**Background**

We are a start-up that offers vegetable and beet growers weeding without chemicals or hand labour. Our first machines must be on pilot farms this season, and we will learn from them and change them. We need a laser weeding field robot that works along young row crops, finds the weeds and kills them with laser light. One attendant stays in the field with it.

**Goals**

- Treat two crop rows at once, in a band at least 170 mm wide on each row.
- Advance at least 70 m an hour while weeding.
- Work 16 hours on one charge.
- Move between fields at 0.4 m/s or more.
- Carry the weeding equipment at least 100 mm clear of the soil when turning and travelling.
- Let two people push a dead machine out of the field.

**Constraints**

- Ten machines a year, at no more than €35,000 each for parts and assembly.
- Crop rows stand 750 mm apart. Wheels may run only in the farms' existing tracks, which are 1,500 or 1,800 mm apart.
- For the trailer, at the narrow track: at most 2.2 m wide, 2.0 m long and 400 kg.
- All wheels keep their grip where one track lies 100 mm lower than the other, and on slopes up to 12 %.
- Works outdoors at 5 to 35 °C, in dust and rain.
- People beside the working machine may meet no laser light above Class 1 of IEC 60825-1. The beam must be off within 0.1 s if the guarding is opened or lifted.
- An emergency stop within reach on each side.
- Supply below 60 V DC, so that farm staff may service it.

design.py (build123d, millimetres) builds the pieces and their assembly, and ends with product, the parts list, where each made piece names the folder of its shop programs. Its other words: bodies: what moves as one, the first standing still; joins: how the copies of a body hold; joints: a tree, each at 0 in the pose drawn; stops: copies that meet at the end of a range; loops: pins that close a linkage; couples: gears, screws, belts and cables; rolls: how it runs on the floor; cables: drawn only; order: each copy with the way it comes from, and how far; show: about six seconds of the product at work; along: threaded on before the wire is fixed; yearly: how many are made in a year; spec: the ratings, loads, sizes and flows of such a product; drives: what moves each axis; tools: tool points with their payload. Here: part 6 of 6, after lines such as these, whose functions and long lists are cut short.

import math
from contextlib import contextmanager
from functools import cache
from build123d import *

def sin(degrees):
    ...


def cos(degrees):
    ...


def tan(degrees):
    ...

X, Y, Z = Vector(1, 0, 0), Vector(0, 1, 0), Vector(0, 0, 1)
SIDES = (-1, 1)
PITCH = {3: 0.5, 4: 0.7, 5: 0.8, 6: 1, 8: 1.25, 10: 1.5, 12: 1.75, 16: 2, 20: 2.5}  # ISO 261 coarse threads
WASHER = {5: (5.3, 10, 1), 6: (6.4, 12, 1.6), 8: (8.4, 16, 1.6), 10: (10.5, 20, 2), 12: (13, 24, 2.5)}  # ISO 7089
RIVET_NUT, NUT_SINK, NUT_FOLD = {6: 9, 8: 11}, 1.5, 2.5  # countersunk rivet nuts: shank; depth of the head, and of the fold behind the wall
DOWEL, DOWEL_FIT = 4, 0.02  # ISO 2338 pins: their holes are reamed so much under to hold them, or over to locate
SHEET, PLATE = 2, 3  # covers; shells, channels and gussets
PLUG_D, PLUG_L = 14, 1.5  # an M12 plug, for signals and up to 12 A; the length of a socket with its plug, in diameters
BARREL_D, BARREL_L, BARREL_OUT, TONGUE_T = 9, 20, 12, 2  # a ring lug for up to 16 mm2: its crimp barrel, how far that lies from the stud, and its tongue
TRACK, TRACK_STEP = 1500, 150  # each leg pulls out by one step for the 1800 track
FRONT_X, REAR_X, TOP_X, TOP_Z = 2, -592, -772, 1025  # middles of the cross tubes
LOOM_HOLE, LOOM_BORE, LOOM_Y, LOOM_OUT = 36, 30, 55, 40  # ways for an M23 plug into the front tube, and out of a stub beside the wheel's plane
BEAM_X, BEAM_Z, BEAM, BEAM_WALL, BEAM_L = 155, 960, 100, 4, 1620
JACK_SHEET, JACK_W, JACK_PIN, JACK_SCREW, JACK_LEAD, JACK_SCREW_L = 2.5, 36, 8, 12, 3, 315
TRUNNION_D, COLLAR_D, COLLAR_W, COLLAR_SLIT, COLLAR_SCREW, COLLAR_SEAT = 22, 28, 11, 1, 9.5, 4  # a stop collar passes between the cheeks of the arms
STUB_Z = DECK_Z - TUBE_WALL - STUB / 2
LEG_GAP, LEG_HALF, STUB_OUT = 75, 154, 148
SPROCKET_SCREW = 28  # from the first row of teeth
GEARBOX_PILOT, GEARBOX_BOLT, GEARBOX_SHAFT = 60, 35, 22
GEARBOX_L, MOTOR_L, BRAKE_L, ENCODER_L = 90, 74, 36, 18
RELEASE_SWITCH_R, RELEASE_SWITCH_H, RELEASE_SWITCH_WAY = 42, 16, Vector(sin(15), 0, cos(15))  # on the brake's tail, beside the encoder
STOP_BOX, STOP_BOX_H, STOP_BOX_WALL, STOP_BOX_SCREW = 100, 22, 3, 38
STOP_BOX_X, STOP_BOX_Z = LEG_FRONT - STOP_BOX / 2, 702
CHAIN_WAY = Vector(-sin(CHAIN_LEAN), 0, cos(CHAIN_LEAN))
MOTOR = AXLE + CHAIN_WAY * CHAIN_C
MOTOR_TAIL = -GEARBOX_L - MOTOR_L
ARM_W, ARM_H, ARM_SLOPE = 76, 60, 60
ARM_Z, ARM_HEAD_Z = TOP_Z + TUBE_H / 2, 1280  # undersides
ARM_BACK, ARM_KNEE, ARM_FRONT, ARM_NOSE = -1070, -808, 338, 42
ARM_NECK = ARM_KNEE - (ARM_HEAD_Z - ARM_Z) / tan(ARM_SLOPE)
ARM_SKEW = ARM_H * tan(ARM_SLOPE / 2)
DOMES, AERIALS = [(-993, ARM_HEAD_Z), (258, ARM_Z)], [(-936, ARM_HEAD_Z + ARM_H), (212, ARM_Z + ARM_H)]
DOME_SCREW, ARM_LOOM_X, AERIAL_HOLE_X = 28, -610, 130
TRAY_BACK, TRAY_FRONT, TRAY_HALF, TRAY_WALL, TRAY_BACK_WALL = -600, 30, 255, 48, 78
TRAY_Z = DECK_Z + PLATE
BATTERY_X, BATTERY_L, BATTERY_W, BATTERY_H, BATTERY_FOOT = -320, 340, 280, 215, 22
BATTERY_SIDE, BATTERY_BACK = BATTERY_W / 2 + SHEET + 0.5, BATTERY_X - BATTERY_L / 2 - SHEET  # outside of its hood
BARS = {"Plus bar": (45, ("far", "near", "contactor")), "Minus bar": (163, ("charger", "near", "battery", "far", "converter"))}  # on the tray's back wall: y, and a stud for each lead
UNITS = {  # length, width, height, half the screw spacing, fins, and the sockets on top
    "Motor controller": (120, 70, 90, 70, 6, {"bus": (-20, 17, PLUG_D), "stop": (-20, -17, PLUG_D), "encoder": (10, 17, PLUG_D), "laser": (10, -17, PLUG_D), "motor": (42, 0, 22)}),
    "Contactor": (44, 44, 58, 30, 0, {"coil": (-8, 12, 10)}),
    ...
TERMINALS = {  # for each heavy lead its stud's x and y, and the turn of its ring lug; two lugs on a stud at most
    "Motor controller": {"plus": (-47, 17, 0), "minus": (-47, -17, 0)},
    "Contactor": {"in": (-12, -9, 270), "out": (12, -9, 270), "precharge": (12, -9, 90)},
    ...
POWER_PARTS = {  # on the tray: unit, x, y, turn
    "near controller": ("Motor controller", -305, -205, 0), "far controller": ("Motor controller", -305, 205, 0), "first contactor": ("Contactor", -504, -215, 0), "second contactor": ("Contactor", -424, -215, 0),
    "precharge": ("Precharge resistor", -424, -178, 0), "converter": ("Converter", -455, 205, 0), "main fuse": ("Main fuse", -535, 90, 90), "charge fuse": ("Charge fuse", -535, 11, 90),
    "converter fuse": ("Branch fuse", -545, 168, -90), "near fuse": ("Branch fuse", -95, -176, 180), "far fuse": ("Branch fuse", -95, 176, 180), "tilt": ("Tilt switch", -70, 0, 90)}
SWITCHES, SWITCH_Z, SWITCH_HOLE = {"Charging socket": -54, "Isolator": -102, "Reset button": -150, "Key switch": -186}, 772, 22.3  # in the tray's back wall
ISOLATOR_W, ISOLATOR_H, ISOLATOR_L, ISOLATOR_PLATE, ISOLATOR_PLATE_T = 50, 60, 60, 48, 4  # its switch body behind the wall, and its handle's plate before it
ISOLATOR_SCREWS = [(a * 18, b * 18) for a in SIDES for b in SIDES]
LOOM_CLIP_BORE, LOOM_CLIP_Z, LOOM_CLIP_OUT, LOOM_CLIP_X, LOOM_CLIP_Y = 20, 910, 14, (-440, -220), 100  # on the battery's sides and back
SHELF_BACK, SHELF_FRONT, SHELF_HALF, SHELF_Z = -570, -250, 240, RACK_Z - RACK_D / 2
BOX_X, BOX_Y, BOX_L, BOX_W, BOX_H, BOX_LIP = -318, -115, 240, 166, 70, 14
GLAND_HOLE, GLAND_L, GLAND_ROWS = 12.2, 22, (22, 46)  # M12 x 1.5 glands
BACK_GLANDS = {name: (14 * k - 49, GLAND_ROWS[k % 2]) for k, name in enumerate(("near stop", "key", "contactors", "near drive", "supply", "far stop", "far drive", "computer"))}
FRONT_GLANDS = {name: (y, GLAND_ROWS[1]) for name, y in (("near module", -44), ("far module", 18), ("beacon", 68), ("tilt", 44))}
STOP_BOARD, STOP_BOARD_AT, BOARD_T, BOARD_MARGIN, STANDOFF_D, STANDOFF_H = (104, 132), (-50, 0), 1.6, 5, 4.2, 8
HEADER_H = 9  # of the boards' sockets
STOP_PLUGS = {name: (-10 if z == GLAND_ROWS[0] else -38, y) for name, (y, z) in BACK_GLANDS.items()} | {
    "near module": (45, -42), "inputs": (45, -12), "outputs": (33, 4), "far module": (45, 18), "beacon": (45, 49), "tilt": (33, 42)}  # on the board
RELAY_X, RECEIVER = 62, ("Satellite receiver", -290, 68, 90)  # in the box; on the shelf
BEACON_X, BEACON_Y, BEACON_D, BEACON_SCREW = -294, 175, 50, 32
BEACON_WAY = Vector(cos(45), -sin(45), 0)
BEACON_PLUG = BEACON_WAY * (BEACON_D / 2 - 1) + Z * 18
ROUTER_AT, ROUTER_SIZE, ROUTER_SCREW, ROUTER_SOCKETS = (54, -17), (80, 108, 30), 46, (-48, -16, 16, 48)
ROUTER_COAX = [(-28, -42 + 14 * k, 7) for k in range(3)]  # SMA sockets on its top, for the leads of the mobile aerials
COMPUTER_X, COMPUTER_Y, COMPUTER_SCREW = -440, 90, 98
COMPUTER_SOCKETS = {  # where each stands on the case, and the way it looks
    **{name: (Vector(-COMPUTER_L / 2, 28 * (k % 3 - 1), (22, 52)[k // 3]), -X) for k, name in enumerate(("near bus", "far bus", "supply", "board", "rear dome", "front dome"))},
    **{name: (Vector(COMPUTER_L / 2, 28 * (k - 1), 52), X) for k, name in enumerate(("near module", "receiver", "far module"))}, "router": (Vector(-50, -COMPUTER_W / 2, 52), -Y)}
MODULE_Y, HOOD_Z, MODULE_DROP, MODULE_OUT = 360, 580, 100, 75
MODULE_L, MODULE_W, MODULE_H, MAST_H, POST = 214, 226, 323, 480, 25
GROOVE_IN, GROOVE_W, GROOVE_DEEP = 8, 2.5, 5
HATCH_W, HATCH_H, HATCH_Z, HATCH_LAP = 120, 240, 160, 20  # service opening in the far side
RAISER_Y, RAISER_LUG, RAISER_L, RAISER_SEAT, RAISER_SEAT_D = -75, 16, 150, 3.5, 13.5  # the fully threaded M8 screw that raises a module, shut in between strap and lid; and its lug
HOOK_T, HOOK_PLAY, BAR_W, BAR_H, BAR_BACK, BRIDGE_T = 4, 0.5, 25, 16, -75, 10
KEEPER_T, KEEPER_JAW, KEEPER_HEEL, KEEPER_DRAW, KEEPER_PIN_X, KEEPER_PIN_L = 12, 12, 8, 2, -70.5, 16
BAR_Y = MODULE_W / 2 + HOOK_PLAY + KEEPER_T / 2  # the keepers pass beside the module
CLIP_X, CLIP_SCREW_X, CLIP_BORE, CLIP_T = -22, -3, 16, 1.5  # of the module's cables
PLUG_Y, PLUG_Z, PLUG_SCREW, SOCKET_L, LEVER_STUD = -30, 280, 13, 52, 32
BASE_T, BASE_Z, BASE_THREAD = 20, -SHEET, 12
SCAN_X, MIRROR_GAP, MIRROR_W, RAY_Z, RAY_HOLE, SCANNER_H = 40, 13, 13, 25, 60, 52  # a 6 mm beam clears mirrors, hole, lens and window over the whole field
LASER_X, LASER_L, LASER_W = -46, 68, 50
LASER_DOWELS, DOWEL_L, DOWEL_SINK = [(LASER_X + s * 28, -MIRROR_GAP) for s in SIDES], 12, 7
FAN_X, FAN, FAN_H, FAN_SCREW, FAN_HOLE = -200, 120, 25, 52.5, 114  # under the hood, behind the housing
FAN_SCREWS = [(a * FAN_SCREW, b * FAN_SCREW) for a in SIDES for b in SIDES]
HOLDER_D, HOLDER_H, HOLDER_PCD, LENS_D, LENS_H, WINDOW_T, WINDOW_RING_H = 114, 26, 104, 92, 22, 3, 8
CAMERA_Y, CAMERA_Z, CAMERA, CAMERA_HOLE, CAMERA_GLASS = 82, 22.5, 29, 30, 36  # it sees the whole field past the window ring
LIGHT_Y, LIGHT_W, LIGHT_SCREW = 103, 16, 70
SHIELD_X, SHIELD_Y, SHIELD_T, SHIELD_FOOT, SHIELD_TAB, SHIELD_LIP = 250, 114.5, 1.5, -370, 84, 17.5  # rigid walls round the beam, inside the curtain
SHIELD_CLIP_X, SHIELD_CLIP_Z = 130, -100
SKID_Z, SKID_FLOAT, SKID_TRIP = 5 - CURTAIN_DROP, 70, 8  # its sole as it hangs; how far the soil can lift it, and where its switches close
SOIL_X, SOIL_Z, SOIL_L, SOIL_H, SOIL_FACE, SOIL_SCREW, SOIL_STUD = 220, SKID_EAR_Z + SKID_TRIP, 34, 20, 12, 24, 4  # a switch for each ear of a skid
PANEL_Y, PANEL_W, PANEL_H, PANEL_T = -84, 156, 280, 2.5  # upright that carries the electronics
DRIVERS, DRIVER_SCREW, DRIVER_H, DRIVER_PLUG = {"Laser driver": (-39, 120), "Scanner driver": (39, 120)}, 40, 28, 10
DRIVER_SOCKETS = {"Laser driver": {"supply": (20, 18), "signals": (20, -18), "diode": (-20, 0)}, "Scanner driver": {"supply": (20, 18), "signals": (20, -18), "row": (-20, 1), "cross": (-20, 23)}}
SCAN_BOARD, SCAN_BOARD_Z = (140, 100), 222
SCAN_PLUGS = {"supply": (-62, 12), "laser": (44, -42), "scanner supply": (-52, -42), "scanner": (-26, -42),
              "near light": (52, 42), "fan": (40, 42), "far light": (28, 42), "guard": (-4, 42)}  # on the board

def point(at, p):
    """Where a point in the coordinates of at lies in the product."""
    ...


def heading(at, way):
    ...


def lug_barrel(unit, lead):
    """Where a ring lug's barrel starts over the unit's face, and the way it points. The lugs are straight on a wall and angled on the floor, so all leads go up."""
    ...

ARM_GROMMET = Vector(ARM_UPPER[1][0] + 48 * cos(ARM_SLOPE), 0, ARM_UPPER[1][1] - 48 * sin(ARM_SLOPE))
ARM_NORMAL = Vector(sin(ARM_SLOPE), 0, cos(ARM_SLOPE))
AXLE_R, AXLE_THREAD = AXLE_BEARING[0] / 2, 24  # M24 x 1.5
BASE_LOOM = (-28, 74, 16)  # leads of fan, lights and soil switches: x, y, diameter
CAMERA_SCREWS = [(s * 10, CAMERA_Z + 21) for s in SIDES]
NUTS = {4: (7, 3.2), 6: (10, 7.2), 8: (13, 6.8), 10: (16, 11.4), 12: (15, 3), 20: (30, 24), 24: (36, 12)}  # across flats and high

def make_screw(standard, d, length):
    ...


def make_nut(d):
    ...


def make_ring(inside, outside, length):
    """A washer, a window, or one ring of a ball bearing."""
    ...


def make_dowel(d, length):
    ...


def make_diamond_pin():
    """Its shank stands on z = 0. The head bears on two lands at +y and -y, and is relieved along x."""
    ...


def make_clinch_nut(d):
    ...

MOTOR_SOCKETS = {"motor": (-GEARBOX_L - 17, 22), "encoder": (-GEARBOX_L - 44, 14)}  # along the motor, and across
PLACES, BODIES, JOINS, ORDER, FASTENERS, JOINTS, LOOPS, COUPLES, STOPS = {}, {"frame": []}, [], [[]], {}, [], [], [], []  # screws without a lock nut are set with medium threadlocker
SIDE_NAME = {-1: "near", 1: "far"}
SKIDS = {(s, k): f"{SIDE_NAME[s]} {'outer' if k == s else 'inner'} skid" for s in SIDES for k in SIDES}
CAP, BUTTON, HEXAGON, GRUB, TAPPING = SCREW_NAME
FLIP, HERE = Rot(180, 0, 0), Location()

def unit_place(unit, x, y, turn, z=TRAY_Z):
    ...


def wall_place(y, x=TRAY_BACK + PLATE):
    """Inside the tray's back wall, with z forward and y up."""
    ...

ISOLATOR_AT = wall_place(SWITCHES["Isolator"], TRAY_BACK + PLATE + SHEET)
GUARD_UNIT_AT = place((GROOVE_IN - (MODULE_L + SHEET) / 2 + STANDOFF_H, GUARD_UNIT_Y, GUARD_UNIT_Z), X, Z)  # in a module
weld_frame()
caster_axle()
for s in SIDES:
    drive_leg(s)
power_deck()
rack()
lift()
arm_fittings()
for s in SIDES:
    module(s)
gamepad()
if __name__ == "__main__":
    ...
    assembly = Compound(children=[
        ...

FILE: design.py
        *[at * make_screw(BUTTON, 8, 16) for at in PLACES["Button screw M8x16"]],  # Button screw M8x16
        *[at * make_screw(BUTTON, 8, 20) for at in PLACES["Button screw M8x20"]],  # Button screw M8x20
        *[at * make_screw(BUTTON, 8, 30) for at in PLACES["Button screw M8x30"]],  # Button screw M8x30
        *[at * make_screw(CAP, 3, 8) for at in PLACES["Cap screw M3x8"]],  # Cap screw M3x8
        *[at * make_screw(CAP, 3, 12) for at in PLACES["Cap screw M3x12"]],  # Cap screw M3x12
        *[at * make_screw(CAP, 4, 8) for at in PLACES["Cap screw M4x8"]],  # Cap screw M4x8
        *[at * make_screw(CAP, 4, 12) for at in PLACES["Cap screw M4x12"]],  # Cap screw M4x12
        *[at * make_screw(CAP, 4, 16) for at in PLACES["Cap screw M4x16"]],  # Cap screw M4x16
        *[at * make_screw(CAP, 4, 30) for at in PLACES["Cap screw M4x30"]],  # Cap screw M4x30
        *[at * make_screw(CAP, 4, 35) for at in PLACES["Cap screw M4x35"]],  # Cap screw M4x35
        *[at * make_screw(CAP, 4, 60) for at in PLACES["Cap screw M4x60"]],  # Cap screw M4x60
        *[at * make_screw(CAP, 5, 8) for at in PLACES["Cap screw M5x8"]],  # Cap screw M5x8
        *[at * make_screw(CAP, 6, 16) for at in PLACES["Cap screw M6x16"]],  # Cap screw M6x16
        *[at * make_screw(CAP, 6, 20) for at in PLACES["Cap screw M6x20"]],  # Cap screw M6x20
        *[at * make_screw(CAP, 6, 35) for at in PLACES["Cap screw M6x35"]],  # Cap screw M6x35
        *[at * make_screw(CAP, 6, 45) for at in PLACES["Cap screw M6x45"]],  # Cap screw M6x45
        *[at * make_screw(CAP, 8, 20) for at in PLACES["Cap screw M8x20"]],  # Cap screw M8x20
        *[at * make_screw(CAP, 8, RAISER_L) for at in PLACES["Cap screw M8x150"]],  # Cap screw M8x150
        *[at * make_screw(CAP, 10, 100) for at in PLACES["Cap screw M10x100"]],  # Cap screw M10x100
        *[at * make_clinch_nut(4) for at in PLACES["Clinch nut M4"]],  # Clinch nut M4
        *[at * make_clinch_nut(5) for at in PLACES["Clinch nut M5"]],  # Clinch nut M5
        *[at * make_clinch_nut(6) for at in PLACES["Clinch nut M6"]],  # Clinch nut M6
        *[at * make_ring(0, SOIL_STUD, 12) for at in PLACES["Clinch stud M4x12"]],  # Clinch stud M4x12
        *[at * make_dowel(DOWEL, DOWEL_L) for at in PLACES["Dowel 4x12"]],  # Dowel 4x12
        *[at * make_diamond_pin() for at in PLACES["Diamond pin"]],  # Diamond pin
        *[at * make_dowel(DOWEL, KEEPER_PIN_L) for at in PLACES["Dowel 4x16"]],  # Dowel 4x16
        *[at * make_dowel(8, 80) for at in PLACES["Dowel 8x80"]],  # Dowel 8x80
        *[at * make_screw(HEXAGON, 8, 30) for at in PLACES["Hexagon bolt M8x30"]],  # Hexagon bolt M8x30
        *[at * make_screw(HEXAGON, 12, 16) for at in PLACES["Hexagon bolt M12x16"]],  # Hexagon bolt M12x16
        *[at * make_screw(HEXAGON, 12, 25) for at in PLACES["Hexagon bolt M12x25"]],  # Hexagon bolt M12x25
        *[at * make_screw(HEXAGON, 16, 30) for at in PLACES["Hexagon bolt M16x30"]],  # Hexagon bolt M16x30
        *[at * make_nut(6) for at in PLACES["Lock nut M6"]],  # Lock nut M6
        *[at * make_nut(10) for at in PLACES["Lock nut M10"]],  # Lock nut M10
        *[at * make_nut(20) for at in PLACES["Lock nut M20"]],  # Lock nut M20
        *[at * make_nut(4) for at in PLACES["Nut M4"]],  # Nut M4
        *[at * make_nut(8) for at in PLACES["Nut M8"]],  # Nut M8
        *[at * make_screw(GRUB, 4, 8) for at in PLACES["Set screw M4x8"]],  # Set screw M4x8
        *[at * make_screw(GRUB, 6, 8) for at in PLACES["Set screw M6x8"]],  # Set screw M6x8
        *[at * make_screw(GRUB, 8, 45) for at in PLACES["Set screw M8x45"]],  # Set screw M8x45
        *[at * make_screw(TAPPING, 3.5, 13) for at in PLACES["Tapping screw 3.5x13"]],  # Tapping screw 3.5x13
        *[at * make_ring(*WASHER[6]) for at in PLACES["Washer M6"]],  # Washer M6
        *[at * make_ring(*WASHER[8]) for at in PLACES["Washer M8"]],  # Washer M8
        *[at * make_ring(*WASHER[10]) for at in PLACES["Washer M10"]],  # Washer M10
        *[at * make_ring(*WASHER[12]) for at in PLACES["Washer M12"]],  # Washer M12
    ])


BLUE, STEEL, ALUMINIUM, SHEET_ALUMINIUM, STAINLESS = "#2f8fd2 paint", "mild steel S235", "aluminium 6061-T6", "aluminium 5052-H32", "stainless steel 304"
JACK, GEARMOTOR = "scissor jack 1 t with slotted head and self-locking lead screw Tr 12 x 3", "brushless servo gear motor 48 V 400 W 3000 rpm, planetary 80:1 on taper rollers for 5.5 kN radial, IP65, with 24 V 0.75 N m spring brake, quarter-turn hand release with a 2 NC positive-opening switch, and 1024 line encoder"
CASTER_WHEEL, DRIVE_WHEEL = "ribbed pneumatic wheel 4.00-8 on a steel rim, ball bearings for a 20 mm axle, 200 kg", "lugged pneumatic wheel 5.00-10, 480 x 120, 4 x 100 bolt circle, 300 kg"
STOP_BUTTON, ISOLATOR, KEY_SWITCH = "emergency stop button for a 22 mm hole, low 34 mm head, twist release, 2 NC", "battery isolator switch 60 V 100 A, body 50 x 60 x 60 with two M6 studs, lockable handle, four screws on 36 x 36, IP65", "key switch for a 22 mm hole, off and on, 24 V 2 A, IP67"
SCANNER, COOLER, DOME, GAMEPAD = "two-axis scanner with two galvanometer servo motors and their stops, 24 V", "fan 120 x 120 x 25, IP68, 24 V 6 W", "dome camera 24 V 4 W, IP67", "wireless gamepad 2.4 GHz"
ROUTER, MODULE_CONNECTOR = "mobile router 24 V 8 W with three mobile aerials and a wireless aerial, IP67", "keyed hybrid connector, 60 V 10 A and Ethernet, IP67"
COVER_SWITCH, BEACON = "coded magnetic guard switch with its magnet, two channels, 24 V 0.4 A", "flashing LED beacon with buzzer 24 V 3 W, IP66"


def made(material, finish, *names):
    return {name: {"folder": name.lower().replace(" ", "_"), "material": material, "finish": finish} for name in names}


def bought(name, material, finish, grams, *threads, **more):
    return {"bought": name, "material": material, "finish": finish, "grams": grams, **({"threads": list(threads)} if threads else {}), **more}


def thread(d, start, way, length, male=False, pitch=None):
    return {"male": male, "d": d, "pitch": pitch or PITCH[d], "from": Vector(start), "to": Vector(start) + way * length}


def panel_control_pieces(name, kind, finish, grams):
    return {name: bought(kind, "PA6", finish, grams, thread(22, (0, 0, -0.5), -Z, 12.5, True, 1.5)), name + " nut": bought(kind, "PA6", "grey plastic", 4, thread(22, (0, 0, 0), Z, 6, False, 1.5)), name + " contacts": bought(kind, "PA6", "grey plastic", 28)}


PIECES = {
    **made(STEEL, BLUE, "Rear tube", "Front tube", "Top tube", "Side rail", "Leaning post", "Axle stop", "Arm floor", "Arm side", "Arm roof", "Link channel", "Lift link", "Beam carrier"),
    **made(STEEL, BLUE, "Caster beam", "Pendulum sleeve", "Caster stub", "Stub shoe", "Caster post", "Caster gusset", "Fork cheek near", "Fork cheek far", "Drive stub", "Stub bulkhead", "Drive shoe", "Clamp plate", "Shell seat", "Leg tie", "Tension lug", "Motor guard"),
    **made(STEEL, BLUE, *[f"{a} {b} {c}" for a in ("Outer", "Inner") for b in ("shell", "cover") for c in ("near", "far")], "Battery tray"),
    **made("structural steel S355", BLUE, "Pendulum pin", "Fork bridge"),
    **made("steel C45", "zinc steel", "Kingpin", "Caster axle", "Drive axle", "Wheel hub"),
    **made(STAINLESS, "stainless steel", "Pivot sleeve", "Kingpin spacer", "Caster spacer", "Axle spacer", "Hook plate", "Hook bar", "Hook bridge", "Height lug", "Hook handle", "Fixed keeper", "Clamp keeper", "Shoe shim", "Skid guide"),
    **made("stainless steel 430", "stainless steel", "Skid"),
    **made(ALUMINIUM, "aluminium", "Cross beam", "Swivel block", "Bearing housing", "Rack rod", "Rack post", "Rack cross tube", "Rear post", "Front post near", "Front post far", "Base plate", "Lens holder", "Window ring"),
    **made("aluminium 6063-T6", "aluminium", "Heat sink"),
    **made(SHEET_ALUMINIUM, "aluminium", "Rack shelf", "Equipment lid", "Rear panel", "Front panel", "Panel rib", "Module lid", "Hanger plate", "Top strap", "Curtain frame", "Camera bracket", "Driver panel"),
    **made(SHEET_ALUMINIUM, "aluminium", "End sill", "Side batten", "End batten", "Air duct", "Beam shield"),
    **made(SHEET_ALUMINIUM, BLUE, "Hood", "Battery hood", "Battery end"),
    **made(SHEET_ALUMINIUM, "black paint", "Equipment box", "Box rim", "Switch cover", "Side panel", "Service panel", "Service cover", "Side sill"),
    **made("ASA", "#c9c6c4 plastic", "Stop box"),
    **made("acetal (POM)", "black plastic", "Stub roller"),
    "Curtain": {"folder": "curtain", "material": "fabric", "finish": "#a9a8a6 fabric", "flexible": True},  # coated laser-barrier cloth, which folds where it meets the soil
    "Curtain flap": {"folder": "curtain_flap", "material": "fabric", "finish": "#a9a8a6 fabric", "flexible": True},
    "Curtain welt": {"folder": "curtain_welt", "material": "fabric", "finish": "#a9a8a6 fabric", "flexible": True},
    **made("silicone", "black rubber", "Window gasket"),
    **made("foam", "black rubber", "Cover gasket", "Lid gasket"),
    **made("FR4", "green", "Stop board", "Scan board"),
    **FASTENERS,
    f"Cap screw M8x{RAISER_L}": bought(f"socket cap screw M8 x {RAISER_L}, 8.8, threaded to the head", "bolt steel 23MnB4", "zinc steel", 55, thread(8, (0, 0, 0), -Z, RAISER_L, True)),
    "Axle nut": bought("self-locking thin nut M24 x 1.5", "mild steel", "zinc steel", 62, thread(AXLE_THREAD, (0, 0, 0), Z, NUTS[AXLE_THREAD][1], False, 1.5)),
    "Diamond pin": bought("diamond locating pin, shank 4 m6 x 7, head 3.95 x 5, hardened and ground", "stainless steel 420", "bright steel", 1),
    "Standoff": {"bought": "STANDOFF M3x8"},
    "Swivel bearing inner ring": bought("deep groove ball bearing 6205-2RS, 25 x 52 x 15, sealed and greased for life", "bearing steel 100Cr6", "bright steel", 40),
    "Swivel bearing outer ring": bought("deep groove ball bearing 6205-2RS, 25 x 52 x 15, sealed and greased for life", "bearing steel 100Cr6", "bright steel", 90),
    "Axle bearing inner ring": bought("deep groove ball bearing 6206-2RS, 30 x 62 x 16", "bearing steel 100Cr6", "bright steel", 60),
    "Axle bearing outer ring": bought("deep groove ball bearing 6206-2RS, 30 x 62 x 16", "bearing steel 100Cr6", "bright steel", 140),
    "Axle seal": bought("rotary shaft seal 40 x 62 x 7, type AS, nbr", "rubber", "black rubber", 27),
    "Hub key": bought("key DIN 6885 A 8 x 7 x 50", "steel C45", "bright steel", 21),
    "Sprocket key": bought("key DIN 6885 A 8 x 7 x 36", "steel C45", "bright steel", 15),
    "Pendulum washer": bought("large washer ISO7093 M16, 17 x 50 x 3, zinc steel", "mild steel", "zinc steel", 41),
    "Axle washer": bought("large washer ISO7093 M12, 13 x 37 x 3, zinc steel", "mild steel", "zinc steel", 22),
    "Pendulum bush": bought("flanged plain bush 35 x 39 x 26, flange 47, plastic", "filled pa6 with solid lubricant", "dark grey plastic", 10),
    "Link bush": bought("flanged plain bush 14 x 16 x 12, flange 22, plastic", "filled pa6 with solid lubricant", "dark grey plastic", 1.1),
    "Gusset rivet": bought("blind rivet ISO 15979 6.4 x 12, steel", "mild steel", "zinc steel", 5, set=True),
    "Channel rivet": bought("blind rivet ISO 15979 6.4 x 12, steel", "mild steel", "zinc steel", 5, set=True),
    "Tie rivet": bought("blind rivet ISO 15979 4 x 12, steel", "mild steel", "zinc steel", 1.7, set=True),
    "Curtain rivet": bought("blind rivet ISO 15977 4 x 10, aluminium", "aluminium", "aluminium", 0.8, set=True),
    "Shield rivet": bought("blind rivet ISO 15977 4 x 8, aluminium", "aluminium", "aluminium", 0.7, set=True),
    **{f"Rivet nut M{d}x{wall}": bought(f"countersunk blind nut M{d} for a {wall} mm wall, zinc steel", "zinc steel", "zinc steel", grams, thread(d, (0, 0, -wall - NUT_FOLD), -Z, d), set=True)
       for d, wall, grams in ((6, 3, 3.3), (6, 4, 3.5), (8, 3, 5.1), (8, 4, 5.3))},
    "Cable clip": bought("rubber-lined cable clamp, 16 mm loop, for an M6 screw", "stainless steel", "black rubber", 9),
    "Base grommet": bought("slit rubber cable seal for seven 3 mm leads in a 16 mm hole, 20 mm long", "rubber", "black rubber", 4, flexible=True),  # its seven bores are drawn as one
    "Cable gland": {"bought": "GLAND M12"},
    "Gland nut": bought("lock nut M12 x 1.5 for a cable gland", "brass", "nickel", 2.2, thread(12, (0, 0, 0), Z, NUTS[12][1], False, 1.5)),
    "Loom clip": bought("bonded saddle with a cable tie, 20 mm loop", "PA6", "black plastic", 3.5),
    "Arm grommet": bought("rubber grommet for a 30 mm hole, 30 x 24, 2 mm panel", "rubber", "black rubber", 4, flexible=True),
    "Aerial grommet": bought("rubber grommet for a 12 mm hole, 12 x 8, 2 mm panel", "rubber", "black rubber", 0.8, flexible=True),
    "Tray grommet": bought("rubber grommet 36 x 30 for a 6 mm wall", "rubber", "black rubber", 5, flexible=True),
    "Stub grommet": bought("rubber grommet 36 x 30 for a 3 mm wall", "rubber", "black rubber", 4, flexible=True),
    "Track lever": bought("eccentric clamping lever, 80 mm, with an M6 x 16 stud", "zinc die casting", "black paint", 72, thread(6, (0, 0, 0), -Z, 16, True)),
    "Carriage lever": bought("flat clamping lever, 78 mm, with an M8 x 32 stud", "zinc die casting", "black paint", 136, thread(8, (0, 0, 0), -Z, LEVER_STUD, True)),
    "Caster rim": bought(CASTER_WHEEL, "mild steel", "#b3191c paint", 1965),
    "Caster tyre": bought(CASTER_WHEEL, "rubber", "black rubber", 2030),
    "Caster bearings": bought(CASTER_WHEEL, "bearing steel 100Cr6", "bright steel", 242),
    "Drive rim": bought(DRIVE_WHEEL, "mild steel", "#8e979f paint", 4200),
    "Drive tyre": bought(DRIVE_WHEEL, "rubber", "black rubber", 5500),
    "Gearmotor": bought(GEARMOTOR, "aluminium", "black paint", 4700, *[thread(8, (a * GEARBOX_BOLT, b * GEARBOX_BOLT, 0), -Z, 16) for a in SIDES for b in SIDES]),
    "Gearmotor shaft": bought(GEARMOTOR, "steel C45", "bright steel", 290),
    "Motor brake": bought(GEARMOTOR, "mild steel", "zinc steel", 900),
    "Brake release": bought(GEARMOTOR, "stainless steel", "#e0201a paint", 45),
    "Release switch": bought(GEARMOTOR, "PA6", "black plastic", 10),
    "Motor encoder": bought(GEARMOTOR, "aluminium", "black plastic", 110),
    "Motor sprocket": bought("sprocket 08B-2, 12 hardened teeth, bore 22, keyway 6, set screw", "steel C45", "blackened steel", 270, thread(6, (0, GEARBOX_SHAFT / 2, SPROCKET_SCREW), Y, 7)),
    "Axle sprocket": bought("sprocket 08B-2, 24 teeth, bore 30, two keyways 8", "steel C45", "blackened steel", 1270),
    "Chain": bought("roller chain 08B-2, duplex, 86 pitches, self-lubricating bushes", "steel", "blackened steel", 1480),
    "Jack foot": bought(JACK, "mild steel", "zinc steel", 350),
    "Jack lower arm": bought(JACK, "mild steel", "zinc steel", 210),
    "Jack upper arm": bought(JACK, "mild steel", "zinc steel", 220),
    "Jack saddle": bought(JACK, "mild steel", "zinc steel", 180),
    "Jack thrust": bought(JACK, "mild steel", "zinc steel", 85),
    "Jack nut": bought(JACK, "mild steel", "zinc steel", 85, thread(JACK_SCREW, (-TRUNNION_D / 2, 0, 0), X, TRUNNION_D, False, JACK_LEAD)),
    "Jack screw": bought(JACK, "steel C45", "blackened steel", 320, thread(JACK_SCREW, (0, 0, 16), Z, JACK_SCREW_L - 16, True, JACK_LEAD)),
    "Jack collar": bought("two-piece threaded clamping collar Tr 12 x 3, 28 x 11", "steel C45", "blackened steel", 19, thread(JACK_SCREW, (0, 0, 0), Z, COLLAR_W, False, JACK_LEAD), thread(3, (-COLLAR_SCREW, COLLAR_SLIT / 2, COLLAR_W / 2), Y, 10)),
    **panel_control_pieces("Stop button", STOP_BUTTON, "#e8b90e plastic", 14),
    "Stop button head": bought(STOP_BUTTON, "PA6", "#e0201a plastic", 9),
    "Isolator": bought(ISOLATOR, "PA6", "#e0201a plastic", 35),
    "Isolator contacts": bought(ISOLATOR, "PA6", "black plastic", 290, *[thread(4, (x, y, 0), Z, 10) for x, y in ISOLATOR_SCREWS]),
    **panel_control_pieces("Charging socket", "charging socket for a 22 mm hole, with screw cap, 2 poles with screw terminals for 6 mm2, 60 V 25 A, IP67", "black plastic", 24),
    **panel_control_pieces("Key switch", KEY_SWITCH, "black plastic", 36),
    **panel_control_pieces("Reset button", "reset push button for a 22 mm hole, 2 NO, 24 V 2 A, IP67", "#1f5fbf plastic", 16),
    "Battery": bought("lithium iron phosphate battery 48 V 100 Ah with protection circuit and thermistor, 100 A, IP65, with terminal boots", "ABS", "black plastic", 42000),
    "Motor controller": bought("brushless motor controller 48 V, 20 A rated, 40 A peak, M6 supply studs, CAN, encoder input, quick stop and two-channel safe torque off, brake output with its own supply, IP67", "aluminium", "black paint", 780),
    "Contactor": bought("sealed contactor 48 V 100 A with M6 studs and mirror contact, 24 V 2 W coil", "PA6", "black plastic", 280),
    "Plus bar": bought("insulated bus bar 60 V 100 A with three M6 studs", "PA6", "#c0281e plastic", 90),
    "Minus bar": bought("insulated bus bar 60 V 100 A with five M6 studs", "PA6", "black plastic", 145),
    "Stud cap": bought("insulating cap for an M6 terminal nut", "rubber EPDM", "black rubber", 1.2),
    "Tilt switch": bought("two-axis safety tilt switch 24 V 1 W, gyro-aided, two channels that open at 10 degrees nose up or down and at 14 sideways, timed override input, IP67", "aluminium", "aluminium", 150),
    "Guard controller": bought("configurable safety controller 24 V 3 W, 14 inputs with test pulses, monitored reset, a status output, and two outputs of twin force-guided relays for 48 V 4 A", "PA6", "#e8b90e plastic", 350),
    "Precharge resistor": bought("wirewound resistor 47 ohm in an aluminium case, with potted leads, IP65", "aluminium", "aluminium", 35),
    "Safety relay": bought("safety relay 24 V 3 W, two channels, monitored reset and feedback loop, two instant and two 1 s delayed force-guided contacts", "PA6", "#e8b90e plastic", 240),
    "Beacon": bought(BEACON, "ABS", "black plastic", 70),
    "Beacon lens": bought(BEACON, "PC", "#f29a12 plastic", 25),
    "Converter": bought("DC converter 48 V to 24 V 15 A, current limited, IP67", "aluminium", "aluminium", 520),
    "Main fuse": bought("fuse holder with M6 studs and a bolt-down 60 A 58 V fuse", "PA6", "black plastic", 70),
    "Charge fuse": bought("fuse holder with M6 studs and a bolt-down 25 A 58 V fuse", "PA6", "black plastic", 60),
    "Branch fuse": bought("sealed fuse holder with 10 A 58 V fuse", "PA6", "black plastic", 60),
    "Computer": bought("fanless graphics computer 24 V 60 W with Ethernet switch, CAN and inertial sensor, IP65", "aluminium", "black paint", 2600),
    "Satellite receiver": bought("dual-aerial RTK receiver 24 V 3 W, IP67", "aluminium", "aluminium", 170),
    "Satellite aerial": bought("multiband satellite aerial with magnet base, 5 V 0.1 W", "ABS", "black plastic", 170),
    "Router": bought(ROUTER, "aluminium", "black paint", 420),
    "Mobile aerial": bought(ROUTER, "ABS", "black plastic", 30),
    "Wireless aerial": bought(ROUTER, "ABS", "grey plastic", 20),
    "Dome camera": bought(DOME, "aluminium", "grey paint", 240),
    "Dome glass": bought(DOME, "PC", "black plastic", 15),
    "Foot clamp": bought("tube foot clamp 30 mm with clamping screw", "PA6-GF30", "black plastic", 85),
    "Cross clamp": bought("tube cross clamp 30 mm with clamping screws", "PA6-GF30", "black plastic", 130),
    "Corner clamp": bought("three-way tube clamp 30 mm with clamping screws", "PA6-GF30", "black plastic", 210),
    "Tube plug": bought("ribbed plug for 30 x 2 tube", "LDPE", "black plastic", 2.4, flexible=True),
    "Gamepad shell": bought(GAMEPAD, "ABS", "#b9bcc0 plastic", 265),
    "Gamepad stick": bought(GAMEPAD, "ABS", "black plastic", 4),
    "Gamepad cross": bought(GAMEPAD, "ABS", "black plastic", 3),
    "Gamepad button": bought(GAMEPAD, "ABS", "#c0281e plastic", 0.4),
    "Gamepad key": bought(GAMEPAD, "ABS", "black plastic", 0.1),
    "Module socket": bought(MODULE_CONNECTOR, "PA6", "black plastic", 75, *[thread(4, (0, 0, s * PLUG_SCREW), X, 12) for s in SIDES], thread(20, (SOCKET_L, 0, 0), -X, 14, False, 1)),
    "Module plug": bought(MODULE_CONNECTOR, "brass", "nickel", 70, thread(20, (0, 0, 0), -Z, 14, True, 1)),
    "Plug cap": bought(MODULE_CONNECTOR, "PA6", "black plastic", 14),
    "Socket cap": bought(MODULE_CONNECTOR, "PA6", "black plastic", 15),
    "Laser": bought("blue diode laser module 450 nm, 40 W optical, 120 W input, with thermistor", "aluminium", "black paint", 480, thread(16, (LASER_L / 2, 0, RAY_Z), -X, 8, False, 0.75)),
    "Beam expander": bought("beam expander 2x, 450 nm", "aluminium", "black paint", 35, thread(16, (0, 0, 0), -Z, 6, True, 0.75)),
    "Scanner": bought(SCANNER, "aluminium", "black paint", 480),
    "Scan rotor": bought(SCANNER, "stainless steel", "bright steel", 3.5),
    "Scan mirror": bought("scan mirror 21 x 13 for a 6 mm beam, coated for 450 nm", "glass", "chrome", 0.6),
    "Field lens": bought("f-theta lens 430 mm, working distance 364, 300 x 300 field, 450 nm", "glass", "clear", 340),  # its focus lies in the middle of the skids' float; at either end the 1 mm spot is 1.1
    "Window": bought("protective window 92 x 3, fused silica, coated for 450 nm", "glass", "clear", 44),
    "Camera glass": bought("blue-blocking window 36 x 3", "glass", "clear", 7.5),

    "Camera": bought("colour camera 5 megapixel, Ethernet, C-mount, 24 V 3 W", "aluminium", "black paint", 90, thread(25.4, (0, 0, 0), Z, 6, False, 0.79), *[thread(3, (-CAMERA / 2, y, z - CAMERA_Z), X, 6) for y, z in CAMERA_SCREWS]),
    "Camera lens": bought("C-mount lens 8 mm", "aluminium", "black paint", 65, thread(25.4, (0, 0, 0), Z, 4, True, 0.79)),
    "Light bar": bought("LED light bar 24 V 8 W, IP67", "aluminium", "aluminium", 110),
    "Laser driver": bought("laser diode driver 48 V 3 A with firing input and interlock loop", "aluminium", "aluminium", 190),
    "Scanner driver": bought("two-axis galvanometer driver 24 V 1 A, coil current 2.5 A rated, 10 A peak, differential inputs, in-position and fault outputs", "aluminium", "aluminium", 170),
    "Fan frame": bought(COOLER, "pbt, glass-filled", "black plastic", 120),
    "Fan rotor": bought(COOLER, "pbt, glass-filled", "dark grey plastic", 60),
    "Air filter": bought("roof cowl with filter mat, 120 x 120, IP54", "ABS", "black plastic", 125, *[thread(4, (x, y, 0), Z, 12) for x, y in FAN_SCREWS]),
    "Soil switch": bought("inductive safety switch 24 V 0.3 W, flush, 4 mm range, two self-testing outputs, IP67", "PA6", "#e8b90e plastic", 30),
    "Cover switch": bought(COVER_SWITCH, "PA6", "#e0201a plastic", 20),
    "Cover magnet": bought(COVER_SWITCH, "PA6", "#e0201a plastic", 15),
}

# Electrics
# 48 V, 60 A: battery, 60 A fuse, 100 A isolator. The charging socket (20 A) joins behind that fuse on a 25 A fuse of its own; behind the isolator hang the contactors and, on a 10 A fuse, the converter.
# 48 V switched, 50 A: two contactors in series to the plus bar, from there to both motor controllers (20 A rated, 40 A peak) and on to both laser drivers (3 A each, on 10 A fuses).
#   All returns meet on the minus bar. Trunk (10 mm2) and branches (6 mm2) end in ring lugs on M6 studs; no M12 plug carries more than the converter's 7.5 A.
#   47 ohm bridges the second contactor, which the stop board closes a second after the first: the capacitors charge with 1.1 A.
# 24 V, 15 A: converter to the computer (3 A, which feeds the dome cameras, router and receiver) and to the stop board, which passes 2.5 A to each module and 0.4 A to each brake.
# Wheel motor and its brake: controller's phase and brake outputs, servo cable 3 x 4 mm2 + 2 x 0.75. Encoder and Hall sensors: controller's feedback input, grey cable.
# Stop: both buttons, the switches of both brake releases, the tilt switch and the watchdog's relay lie in series in both channels of the safety relay, which the key feeds. A release's switch
#   is wired to its leg's button, so the machine can't be reset or driven with a brake let off. The relay latches off, and comes back only by the reset button, with both contactors' mirror
#   contacts closed. At once it drops the enable and run lines, which cut the lasers and order the controllers' quick stop at 0.5 m/s2; 1 s later it drops both contactors,
#   both safe-torque-off channels and the brakes' supply. The watchdog's relay holds only while the computer pulses its 24 V line.
# Slope: rated for 15 % (8.5 degrees), where the computer's inertial sensor halts it. The tilt switch trips at 10 degrees; the reset button then bridges it for 20 s, to back off.
#   Sideways, where a rut adds to the slope, the two act at 12.5 and 14 degrees.
# Laser guard: the cover's switch, each of the four soil switches, and enable with run reach a module's guard controller on two channels each, which it compares and tests for shorts.
#   The soil switches close while the soil lifts both ends of both skids by 8 to 70, with 13 to 75 of cloth lying on it. The controller's relays then pass the laser driver's 48 V and close its
#   interlock loop, and a coupler passes the firing pulse once the mirrors are in position. Any of them cuts the beam in 30 ms, and the computer doesn't step on past an untreated field.
#   Only the reset button rearms it after power-up, a stop, an open cover, a fault, or a skid that hung for 3 s; after power-up each soil switch must first have opened, which finds a stuck skid.
#   The beacon and its buzzer are on whenever the enable line is.
# Controllers: CAN from the computer. Satellite aerials: coax to the receiver. Dome cameras, router and module cameras: Ethernet with power, the purple cables.
# Module: black cable 48 V through the guard controller to the laser driver; grey cable 24 V, enable, run, reset and RS-485 to the scan board, which commands both drivers and switches the fan and the light bars.
#   Scanner driver (10 A peak, at 1.84 mN m an ampere) to each galvanometer and its position sensor; laser driver to the diode and its thermistor.
# Run time: weeding at 80 m/h takes 157 W for computer, sensors, guards, scanners, fans, brakes and strobed lights, 30 W for the wheels, and 100 W for lasers that fire 40 % of the time.
#   Nine tenths of 5.1 kWh last 16 h.
# A line of several cores is drawn as one cable, without the 150 that each leg's cables have to spare in a loop above the tray for the wide track
BLACK, RED, GREY, PURPLE = "black rubber", "#c0281e plastic", "#c8cacc plastic", "#8e3f9e plastic"
CABLES = []


def cable(d, finish, *run, bend=5, at=HERE):
    """A cable through the corners of its run, bent to so many diameters where there is room. A body's name in the run holds for the corners after it."""
    body, corners = "frame", []
    for item in run:
        if isinstance(item, str):
            body = item
        else:
            corners.append((body, point(at, item)))
    legs = [b - a for (_, a), (_, b) in zip(corners, corners[1:])]
    turns = [0, *[tan(a.get_angle(b) / 2) for a, b in zip(legs, legs[1:])], 0]
    through = [[*corners[0], legs[0].normalized()]]
    for k, (body, corner) in enumerate(corners[1:-1], 1):
        if math.isclose(turns[k], 0, abs_tol=1e-6):
            continue
        setback = turns[k] * min(bend * d, *[(legs[n].length - 1) / (turns[n] + turns[n + 1]) for n in (k - 1, k)])
        through += [[body, corner + legs[n].normalized() * way * setback, legs[n].normalized()] for n, way in ((k - 1, -1), (k, 1))]
    CABLES.append({"d": d, "finish": finish, "through": [*through, [*corners[-1], legs[-1].normalized()]]})


BOX_BACK, BOX_FRONT, BOARD_Z = BOX_X - BOX_L / 2, BOX_X + BOX_L / 2, SHELF_Z + STANDOFF_H + BOARD_T + HEADER_H
TERMINAL_X, TERMINAL_Z, CONTACTS_X = BATTERY_X - BATTERY_L / 2 - 16, TRAY_Z + 135, TRAY_BACK + 47
BOX_LEADS_Z = SHELF_Z + GLAND_ROWS[1]


def from_stud(unit, name, face, z):
    """Out of a ring lug on the face of a unit, and up to z."""
    start, way = lug_barrel(unit, name)
    tip, way = point(face, start + way * BARREL_L), heading(face, way)
    return [tip, tip + way * (z - tip.Z) / way.Z]


def from_bar(pole, name, z):
    unit = pole + " bar"
    return from_stud(unit, name, wall_place(BARS[unit][0]) * Pos(0, 0, UNITS[unit][2]), z)


def from_isolator(name, z):
    return from_stud("Isolator contacts", name, ISOLATOR_AT * Pos(0, 0, ISOLATOR_L), z)


def lead(part, socket, z, shift=(0, 0), floor=TRAY_Z):
    """Out of a plug or a ring lug on top of a unit, and up to z. part: one of the tray's by its name, or unit, x, y and turn."""
    part = POWER_PARTS.get(part, part)
    top = unit_place(*part, floor + UNITS[part[0]][2])
    if socket in TERMINALS.get(part[0], ()):
        return from_stud(part[0], socket, top, z)
    x, y, d = UNITS[part[0]][5][socket]
    tip = point(top, (x, y, PLUG_L * d)) + shift
    return [tip, Vector(tip.X, tip.Y, z)]


def link(d, finish, z, start, end):
    """From one unit on the tray to another, over z."""
    cable(d, finish, *lead(*start[:2], z, *start[2:]), *lead(*end[:2], z, *end[2:])[::-1])


def from_computer(name, out):
    p, way = COMPUTER_SOCKETS[name]
    tip = Vector(COMPUTER_X, COMPUTER_Y, SHELF_Z) + p + way * PLUG_L * PLUG_D
    return [tip, tip + way * out]


def from_switch(name, y, z, x):
    """Out of the back of its contacts, as far as x."""
    return [(at, SWITCHES[name] + y, SWITCH_Z + z) for at in (CONTACTS_X, x)]


def stop_plug(name, z=BOARD_Z):
    return Vector(BOX_X, BOX_Y, z) + STOP_BOARD_AT + STOP_PLUGS[name]


def from_stop_board(name, x):
    """Off the board, and out through its gland as far as x."""
    _, y, z = Vector(0, BOX_Y, SHELF_Z) + (0, *(BACK_GLANDS | FRONT_GLANDS)[name])
    inside = [(BOX_BACK + 20, y, z)] if z < BOX_LEADS_Z else [(BOX_FRONT - 30, y, z)] if name in FRONT_GLANDS else []
    return [stop_plug(name), stop_plug(name, BOX_LEADS_Z), *inside, (x, y, z)]


def side_clip(s, k, n):
    """Through the k-th clip on a side of the battery, as its n-th cable."""
    return [(LOOM_CLIP_X[k] + x, s * (BATTERY_SIDE + LOOM_CLIP_OUT + 4.5 * sin(120 * n)), LOOM_CLIP_Z + 4.5 * cos(120 * n)) for x in (-32, 32)]


def power_cables():
    across = BATTERY_BACK - LOOM_CLIP_OUT
    cable(8, RED, (TERMINAL_X, 35, TERMINAL_Z), (-547, 35, TERMINAL_Z), *lead("main fuse", "in", 840)[::-1])
    cable(8, RED, *lead("main fuse", "out", 832), *from_isolator("in", 832)[::-1])
    cable(8, RED, *from_isolator("out", 850), *lead("first contactor", "in", 850)[::-1])
    link(8, RED, 845, ("first contactor", "out"), ("second contactor", "in"))
    cable(8, RED, *lead("second contactor", "out", 868), (-560, -175, 868), (-588, -100, 850), (-588, 20, 842), *from_bar("Plus", "contactor", 842)[::-1])
    cable(8, BLACK, (TERMINAL_X, -35, TERMINAL_Z), (-560, -35, TERMINAL_Z), (-560, 120, TERMINAL_Z), *from_bar("Minus", "battery", 845)[::-1])
    _, x, y, _ = POWER_PARTS["precharge"]
    for s, contactor in zip(SIDES, ("first contactor", "second contactor")):
        cable(3, RED, (x + s * 22, y, TRAY_Z + 12), (x + s * 36, y, TRAY_Z + 12), (x + s * 36, y, 836), *lead(contactor, "precharge", 836)[::-1])
    cable(6, RED, *from_bar("Plus", "near", 896), (across + 4, -45, LOOM_CLIP_Z), (across + 4, -125, LOOM_CLIP_Z), (across + 4, -190, 882), *lead("near controller", "plus", 880)[::-1])
    cable(6, BLACK, *from_bar("Minus", "near", 925), (-560, -10, 925), (across - 4, -65, LOOM_CLIP_Z), (across - 4, -125, LOOM_CLIP_Z), (across - 4, -222, 880), *lead("near controller", "minus", 885)[::-1])
    cable(6, RED, *from_bar("Plus", "far", 880), (across, 55, LOOM_CLIP_Z), (across, 125, LOOM_CLIP_Z), (across, 200, 868), *lead("far controller", "plus", 885)[::-1])
    cable(6, BLACK, *from_bar("Minus", "far", 850), *lead("far controller", "minus", 880)[::-1])
    cable(5, BLACK, *from_bar("Minus", "converter", 834), *lead("converter", "minus", 834)[::-1])
    cable(5, RED, *from_isolator("converter", 848), (-560, -60, 848), (-560, 120, 820), *lead("converter fuse", "in", 820)[::-1])
    link(5, RED, 820, ("converter fuse", "out"), ("converter", "plus"))
    link(6, RED, 808, ("main fuse", "charge"), ("charge fuse", "in"))
    cable(6, RED, *lead("charge fuse", "out", 812), (-523, SWITCHES["Charging socket"] + 6, 812), *from_switch("Charging socket", 6, 0, -523)[::-1])
    cable(6, BLACK, *from_switch("Charging socket", -6, 0, -508), (-508, SWITCHES["Charging socket"] - 6, 830), (-508, 123, 836), *from_bar("Minus", "charger", 836)[::-1])
    cable(7, GREY, *lead("converter", "computer", 850), (-600, 150, 930), *from_computer("supply", 50)[::-1])


def control_cables():
    cable(5, GREY, *from_stop_board("supply", -612), (-612, -80, 925), (-560, 205, 890), *lead("converter", "board", 870)[::-1])
    cable(5, GREY, *from_stop_board("contactors", -600), (-600, -150, 880), (-560, -203, 835), *lead("first contactor", "coil", 835, (-2, 0))[::-1])
    link(4, GREY, 826, ("first contactor", "coil", (2.5, 0)), ("second contactor", "coil"))
    cable(5, GREY, *from_stop_board("key", -588), (-588, -170, 870), (-534, SWITCHES["Key switch"], 820), *from_switch("Key switch", 0, 10, -534)[::-1])
    cable(4, GREY, *from_switch("Key switch", 0, -10, -535), *from_switch("Reset button", 0, -10, -535)[::-1])
    cable(5, GREY, *from_stop_board("computer", -572), *from_computer("board", 23)[::-1])
    for name in ("inputs", "outputs"):
        cable(4, GREY, stop_plug(name), stop_plug(name, 1046), *lead(("Safety relay", BOX_X + RELAY_X, BOX_Y, 90), name, 1046, floor=SHELF_Z + STANDOFF_H)[::-1])
    beacon = Vector(BEACON_X, BEACON_Y, SHELF_Z) + BEACON_PLUG + BEACON_WAY * PLUG_L * PLUG_D
    cable(5, GREY, *from_stop_board("beacon", -140), beacon + BEACON_WAY * 90, beacon)
    cable(5, GREY, *from_stop_board("tilt", -70), *lead("tilt", "board", 860)[::-1])


def leg_cables(s):
    side = SIDE_NAME[s]

    def down(x, y, z):
        return [(FRONT_X + x, s * (LOOM_Y + y), 800 + z), (FRONT_X + x, s * (LOOM_Y + y), STUB_Z + z)]

    def behind(n):
        """From the shelf's back edge to the first clip."""
        return [(-580 - 9 * n, s * (140 + 6 * n), 930 - 8 * n), *side_clip(s, 0, n)]

    controller, out, contacts = side + " controller", TRACK / 2 + LOOM_OUT, s * (TRACK / 2 + LEG_HALF + STOP_BOX_H - 47)
    for d, finish, name, x, y, z in ((9, BLACK, "motor", 6, -5, -3), (6, GREY, "encoder", -5, 6, 6)):
        along, across = MOTOR_SOCKETS[name]
        end = MOTOR + CHAIN_WAY * (48 + PLUG_L * across) + Y * s * (TRACK / 2 - LEG_GAP - along)
        cable(d, finish, *lead(controller, name, 888 - z), (-140, s * (172 + y), 865 + z), *down(x, y, z), (FRONT_X + 10, s * (out + y), STUB_Z + z), (-72, s * (out + y), STUB_Z + z), (-85, end.Y, 773), end + CHAIN_WAY * (773 - end.Z), end, bend=3.5)
    cable(5, GREY, *from_stop_board(side + " stop", -580 - 12 * (s > 0)), *behind(0), *side_clip(s, 1, 0), (-130, s * 150, 850), *down(-6, -6, 16), (STOP_BOX_X, s * (out + 60), STOP_BOX_Z), (STOP_BOX_X, contacts, STOP_BOX_Z))
    switch, over = [MOTOR + RELEASE_SWITCH_WAY * r + Y * s * (TRACK / 2 - LEG_GAP - MOTOR_TAIL + BRAKE_L + RELEASE_SWITCH_H / 2) for r in (RELEASE_SWITCH_R, RELEASE_SWITCH_R + 13.5)]
    cable(4, GREY, switch, over, (over.X, s * (out + 7), over.Z), (-72, s * (out + 7), STUB_Z - 5), (STOP_BOX_X, s * (out + 7), STUB_Z - 5), (STOP_BOX_X, contacts, STUB_Z - 5))
    cable(5, GREY, *from_stop_board(side + " drive", -608 + 8 * s), *behind(1), *lead(controller, "stop", 905)[::-1])
    cable(6, PURPLE, *from_computer(side + " bus", 68 - 6 * s), *behind(2), *lead(controller, "bus", 895)[::-1])


def sensor_cables():
    inside, grommet, (rear, rear_z), (front, front_z) = ARM_Z + ARM_H / 2, ARM_GROMMET + Z * ARM_Z, *AERIALS

    def to_receiver(k, name):
        return [(ARM_LOOM_X + 6 * k, -3, inside), (ARM_LOOM_X + 6 * k, -3, 1056 + 3 * k), (-330, -3, 1056 + 3 * k), *lead(RECEIVER, name, 1056 + 3 * k, floor=SHELF_Z)[::-1]]

    cable(4, BLACK, (rear + 39, 0, rear_z + 3), (-862, 0, rear_z + 3), grommet + ARM_NORMAL * 24, grommet - ARM_NORMAL * 28, (-785, 0, inside), *to_receiver(-1, "rear"))
    cable(4, BLACK, (front - 39, 0, front_z + 3), (160, 0, front_z + 5), (AERIAL_HOLE_X, 0, front_z + 36), (AERIAL_HOLE_X, 0, inside), *to_receiver(1, "front"))
    socket, _ = from_computer("receiver", 0)
    cable(4, BLACK, *lead(RECEIVER, "data", socket.Z, floor=SHELF_Z), socket)
    for k, name, (x, z), bends in ((-1, "rear", DOMES[0], [(ARM_NECK + ARM_SKEW / 2, 14, ARM_HEAD_Z + ARM_H / 2), (ARM_KNEE + ARM_SKEW / 2, 14, inside)]), (1, "front", DOMES[1], [(180, 14, inside)])):
        cable(6, PURPLE, (x, 0, z), (x, 0, z + ARM_H / 2), *bends, (ARM_LOOM_X + 4 * k, 5, inside), (ARM_LOOM_X + 4 * k, 5, 1044), *from_computer(name + " dome", 42 - 6 * k)[::-1])
    router = Vector(BOX_X + ROUTER_AT[0], BOX_Y + ROUTER_AT[1], SHELF_Z + BOX_H + SHEET + ROUTER_SIZE[2] + PLUG_L * PLUG_D)
    cable(6, PURPLE, router, router + Z * 49, (-330, -70, 1140), (-440, -70, 1085), *from_computer("router", 40)[::-1])
    top = Pos(router - Z * PLUG_L * PLUG_D)
    for (x, y, d), aerial in zip(ROUTER_COAX, ROUTER_SOCKETS):
        cable(2.5, BLACK, (x, y, PLUG_L * d), (x, y, 50), (16, y, 26), (ROUTER_SIZE[0] / 2 + 18, aerial, 6), at=top)


def module_cables(s):
    side = SIDE_NAME[s]
    body, at, y = side + " module", Pos(BEAM_X, s * MODULE_Y, HOOD_Z), s * MODULE_Y + PLUG_Y
    plug, clip = point(at, (MODULE_L / 2 - GROOVE_IN + SHEET / 2 + SOCKET_L + 38, PLUG_Y, PLUG_Z)), Vector(BEAM_X + CLIP_X, s * MODULE_Y - BAR_Y, BEAM_Z + BEAM / 2 + BAR_H + CLIP_T + CLIP_BORE / 2)
    starts = [from_computer(side + " module", 240), from_stop_board(side + " module", -90), lead(side + " fuse", "out", 810)]
    supply = lead(side + " controller", "laser", 870)
    cable(6, BLACK, *supply, (-230, supply[0].Y, 862), (-195, s * 182, 820), *lead(side + " fuse", "in", 815)[::-1])
    for k, (d, finish) in enumerate(((7, PURPLE), (6, GREY), (6, BLACK))):
        slack = [(-20, s * (230 + 10 * k), 880)] if k < 2 else []  # hangs loose for the lift's travel
        held = clip + Vector(sin(120 * k), 0, cos(120 * k)) * 3.8
        if s < 0:
            over = [(60, -296 - 8 * k, 1036), (held.X, -296 - 8 * k, held.Z), held - Y * 36, (240, -504, 1046 - 8 * k), body, (490 - 18 * k, y, 820 + 14 * k)]
        else:
            over = [(60, 170 + 8 * k, 1036), (held.X, 170 + 8 * k, held.Z), held + Y * 50, (200, y - 8 + 8 * k, 1085), (290, y - 8 + 8 * k, 1085), body, (420, y - 8 + 8 * k, 985), (535 - 8 * k, y, 745)]
        end = plug + Vector(0, 6 * sin(120 * k), -6 * cos(120 * k))
        cable(d, finish, *starts[k], *slack, side + " carriage", *over, end + X * 45, end, bend=3.5 if k == 1 else 4)
    socket, board, under = MODULE_L / 2 - GROOVE_IN + SHEET / 2, PANEL_Y + STANDOFF_H + BOARD_T + HEADER_H, BASE_Z - BASE_T

    def from_board(name, y):
        return [(-SCAN_PLUGS[name][0], out, SCAN_BOARD_Z + SCAN_PLUGS[name][1]) for out in (board, y)]

    def from_driver(unit, name, y):
        (x, z), (up, across) = DRIVERS[unit + " driver"], DRIVER_SOCKETS[unit + " driver"][name]
        return [(x + across, out, z + up) for out in (PANEL_Y + PANEL_T + DRIVER_H + PLUG_L * DRIVER_PLUG, y)]

    def from_guard(name, x):
        u, v, d = UNITS["Guard controller"][5][name]
        tip = point(GUARD_UNIT_AT, (u, v, UNITS["Guard controller"][2] + PLUG_L * d))
        return [tip, (x, tip.Y, tip.Z)]

    diode, switch_z = from_driver("Laser", "diode", -MIRROR_GAP), HATCH_Z + HATCH_H / 2 + 15
    for d, finish, *run in [
        (5, GREY, (socket, PLUG_Y - 3, PLUG_Z + 3), (62, PLUG_Y - 3, PLUG_Z + 3), *from_board("supply", -38)[::-1]),
        (5, PURPLE, (socket, PLUG_Y + 3, PLUG_Z + 3), (70, PLUG_Y + 3, PLUG_Z + 3), (SCAN_X, CAMERA_Y, 200), (SCAN_X, CAMERA_Y, BASE_Z + CAMERA_Z + 42 + PLUG_L * PLUG_D)),
        (5, BLACK, (socket, PLUG_Y, PLUG_Z - 3), (76, PLUG_Y, PLUG_Z - 3), *from_guard("supply", 30)[::-1]),
        (5, BLACK, *from_guard("laser", 5), (5, -6, 134), *from_driver("Laser", "supply", -18)[::-1]),
        (4, GREY, *from_board("guard", -20), (2, 10, 225), *from_guard("board", 2)[::-1]),
        (3, GREY, *from_board("laser", -24), *from_driver("Laser", "signals", -24)[::-1]),
        (3, GREY, *from_board("scanner supply", -24), *from_driver("Scanner", "supply", -24)[::-1]),
        (3, GREY, *from_board("scanner", -24), *from_driver("Scanner", "signals", -24)[::-1]),
        (5, RED, *diode, (*diode[1][:2], BASE_Z + 2 * RAY_Z + PLUG_L * DRIVER_PLUG)),
        (5, BLACK, *from_driver("Scanner", "row", -MIRROR_GAP), (SCAN_X, -MIRROR_GAP, BASE_Z + SCANNER_H + 33)),
        (5, BLACK, *from_driver("Scanner", "cross", -12), (84, 0, 72), (84, 0, BASE_Z + RAY_Z + 11)),
        (3, GREY, *from_guard("cover", 10), (10, 50, switch_z), (10, MODULE_W / 2 - GROOVE_IN - SHEET / 2 - 13, switch_z)),
    ]:
        cable(d, finish, body, *run, at=at)
    gap, lights, wall = -MODULE_L / 2 - 2.5, LIGHT_Y - LIGHT_W / 2, SHIELD_Y - SHIELD_T - LOOM_CLIP_OUT

    def to_soil_switch(end, k):
        """Along a shield, through its clip and down."""
        return [(end * (SHIELD_CLIP_X - 30), k * wall, SHIELD_CLIP_Z), (end * SOIL_X, k * wall, SHIELD_CLIP_Z), (end * SOIL_X, k * wall, SOIL_Z + SOIL_L / 2)]

    runs = [  # through the base plate: where each comes from, the height from which it drops, how far below the plate it turns, and its way on
        (from_board("far light", 0), 215, 15, [(-26, lights, under - 15)]),
        (from_guard("soil 3", -14), 40, 45, [(-10, wall + 8, -85), *to_soil_switch(1, 1)]),
        (from_guard("soil 2", -14), 34, 12, [(-22, 30, under - 12), (-22, -wall, under - 24), *to_soil_switch(1, -1)]),
        (from_guard("soil 1", -14), 28, 17, [(-26, 30, under - 17), (-26, -wall, under - 28), *to_soil_switch(-1, -1)]),
        (from_guard("soil 0", -14), 22, 55, to_soil_switch(-1, 1)),
        (from_board("near light", 0), 215, 12, [(-31, 30, under - 10), (-31, -lights, under - 10)]),
        (from_board("fan", 0), 215, 42, [(gap, 82, under - 42), (gap, 82, -14), (gap, 45, -14), (FAN_X + FAN / 2, 45, -14)])]
    for k, (start, top, drop, run) in enumerate(runs):
        x, y = BASE_LOOM[0] + 3.6 * sin(360 * k / len(runs)), BASE_LOOM[1] + 3.6 * cos(360 * k / len(runs))
        cable(3, BLACK, body, *start, (x, y, top), (x, y, under - drop), *run, at=at)


power_cables()
control_cables()
sensor_cables()
for s in SIDES:
    leg_cables(s)
    module_cables(s)

SKID_AT_WORK = (SKID_TRIP + SKID_FLOAT) / 2

product = {
    "name": "Laser weeding field robot",
    "yearly": 10,
    "pieces": PIECES,
    "bodies": BODIES,
    "joins": JOINS,
    "joints": JOINTS,
    "stops": STOPS,
    "loops": LOOPS,
    "couples": COUPLES,
    "cables": CABLES,
    "order": ORDER[0],
    "rolls": {"along": X, "wheels": [["near wheel", "Drive tyre-1"], ["far wheel", "Drive tyre-2"], ["near caster", "Caster tyre-1"], ["far caster", "Caster tyre-2"]]},
    "drives": [  # wheels: 160 to 1, so 0.47 m/s; the brakes give 120 N m each, twice what the rated slope asks. Facing downhill, a quick stop lifts the casters from 15 degrees
        *[{"joint": f"{side} wheel", "by": [f"Gearmotor-{k + 1}", f"Gearmotor shaft-{k + 1}"], "rated": 130, "peak": 200, "speed": 112, "brake": True} for k, side in enumerate(SIDE_NAME.values())],
        *[{"joint": f"{side} {name} mirror", "by": [f"Scanner-{k + 1}", f"Scan rotor-{2 * k + n + 1}"], "rated": 0.0046, "peak": 0.0184, "speed": 2000} for k, side in enumerate(SIDE_NAME.values()) for n, name in enumerate(("row", "cross"))],
    ],
    "tools": [{"on": f"Field lens-{k + 1}", "at": [BEAM_X + SCAN_X, s * MODULE_Y, HOOD_Z + BASE_Z - BASE_T - LENS_H], "payload_kg": 0} for k, s in enumerate(SIDES)],  # the beam does the work, so there is no payload
    "show": [
        {"move": {"lift": -11, "near row": 15, "far row": 15}, "seconds": 1.2},
        {"move": {"lift": -13, "near height": -14.5, "far height": -14.5, **dict.fromkeys(SKIDS.values(), SKID_AT_WORK)}, "seconds": 0.5},
        {"move": {"roll": 300}, "seconds": 1},
        *[{"move": {f"{side} {name} mirror": s * angle for s, side in SIDE_NAME.items() for name, angle in zip(("row", "cross"), aim)}, "light": True, "seconds": 0.3} for aim in ((8, -5), (-8, 6), (3, 2), (0, 0))],
        {"move": {"roll": 600}, "seconds": 1},
        {"move": {"lift": -11, "near height": 0, "far height": 0, **dict.fromkeys(SKIDS.values(), 0)}, "seconds": 0.4},
        {"move": {"lift": 0, "near swivel": 25, "far swivel": 25}, "seconds": 1},
    ],
    "spec": {"grams": 300000, "volts": 48, "run_hours": 16},
}
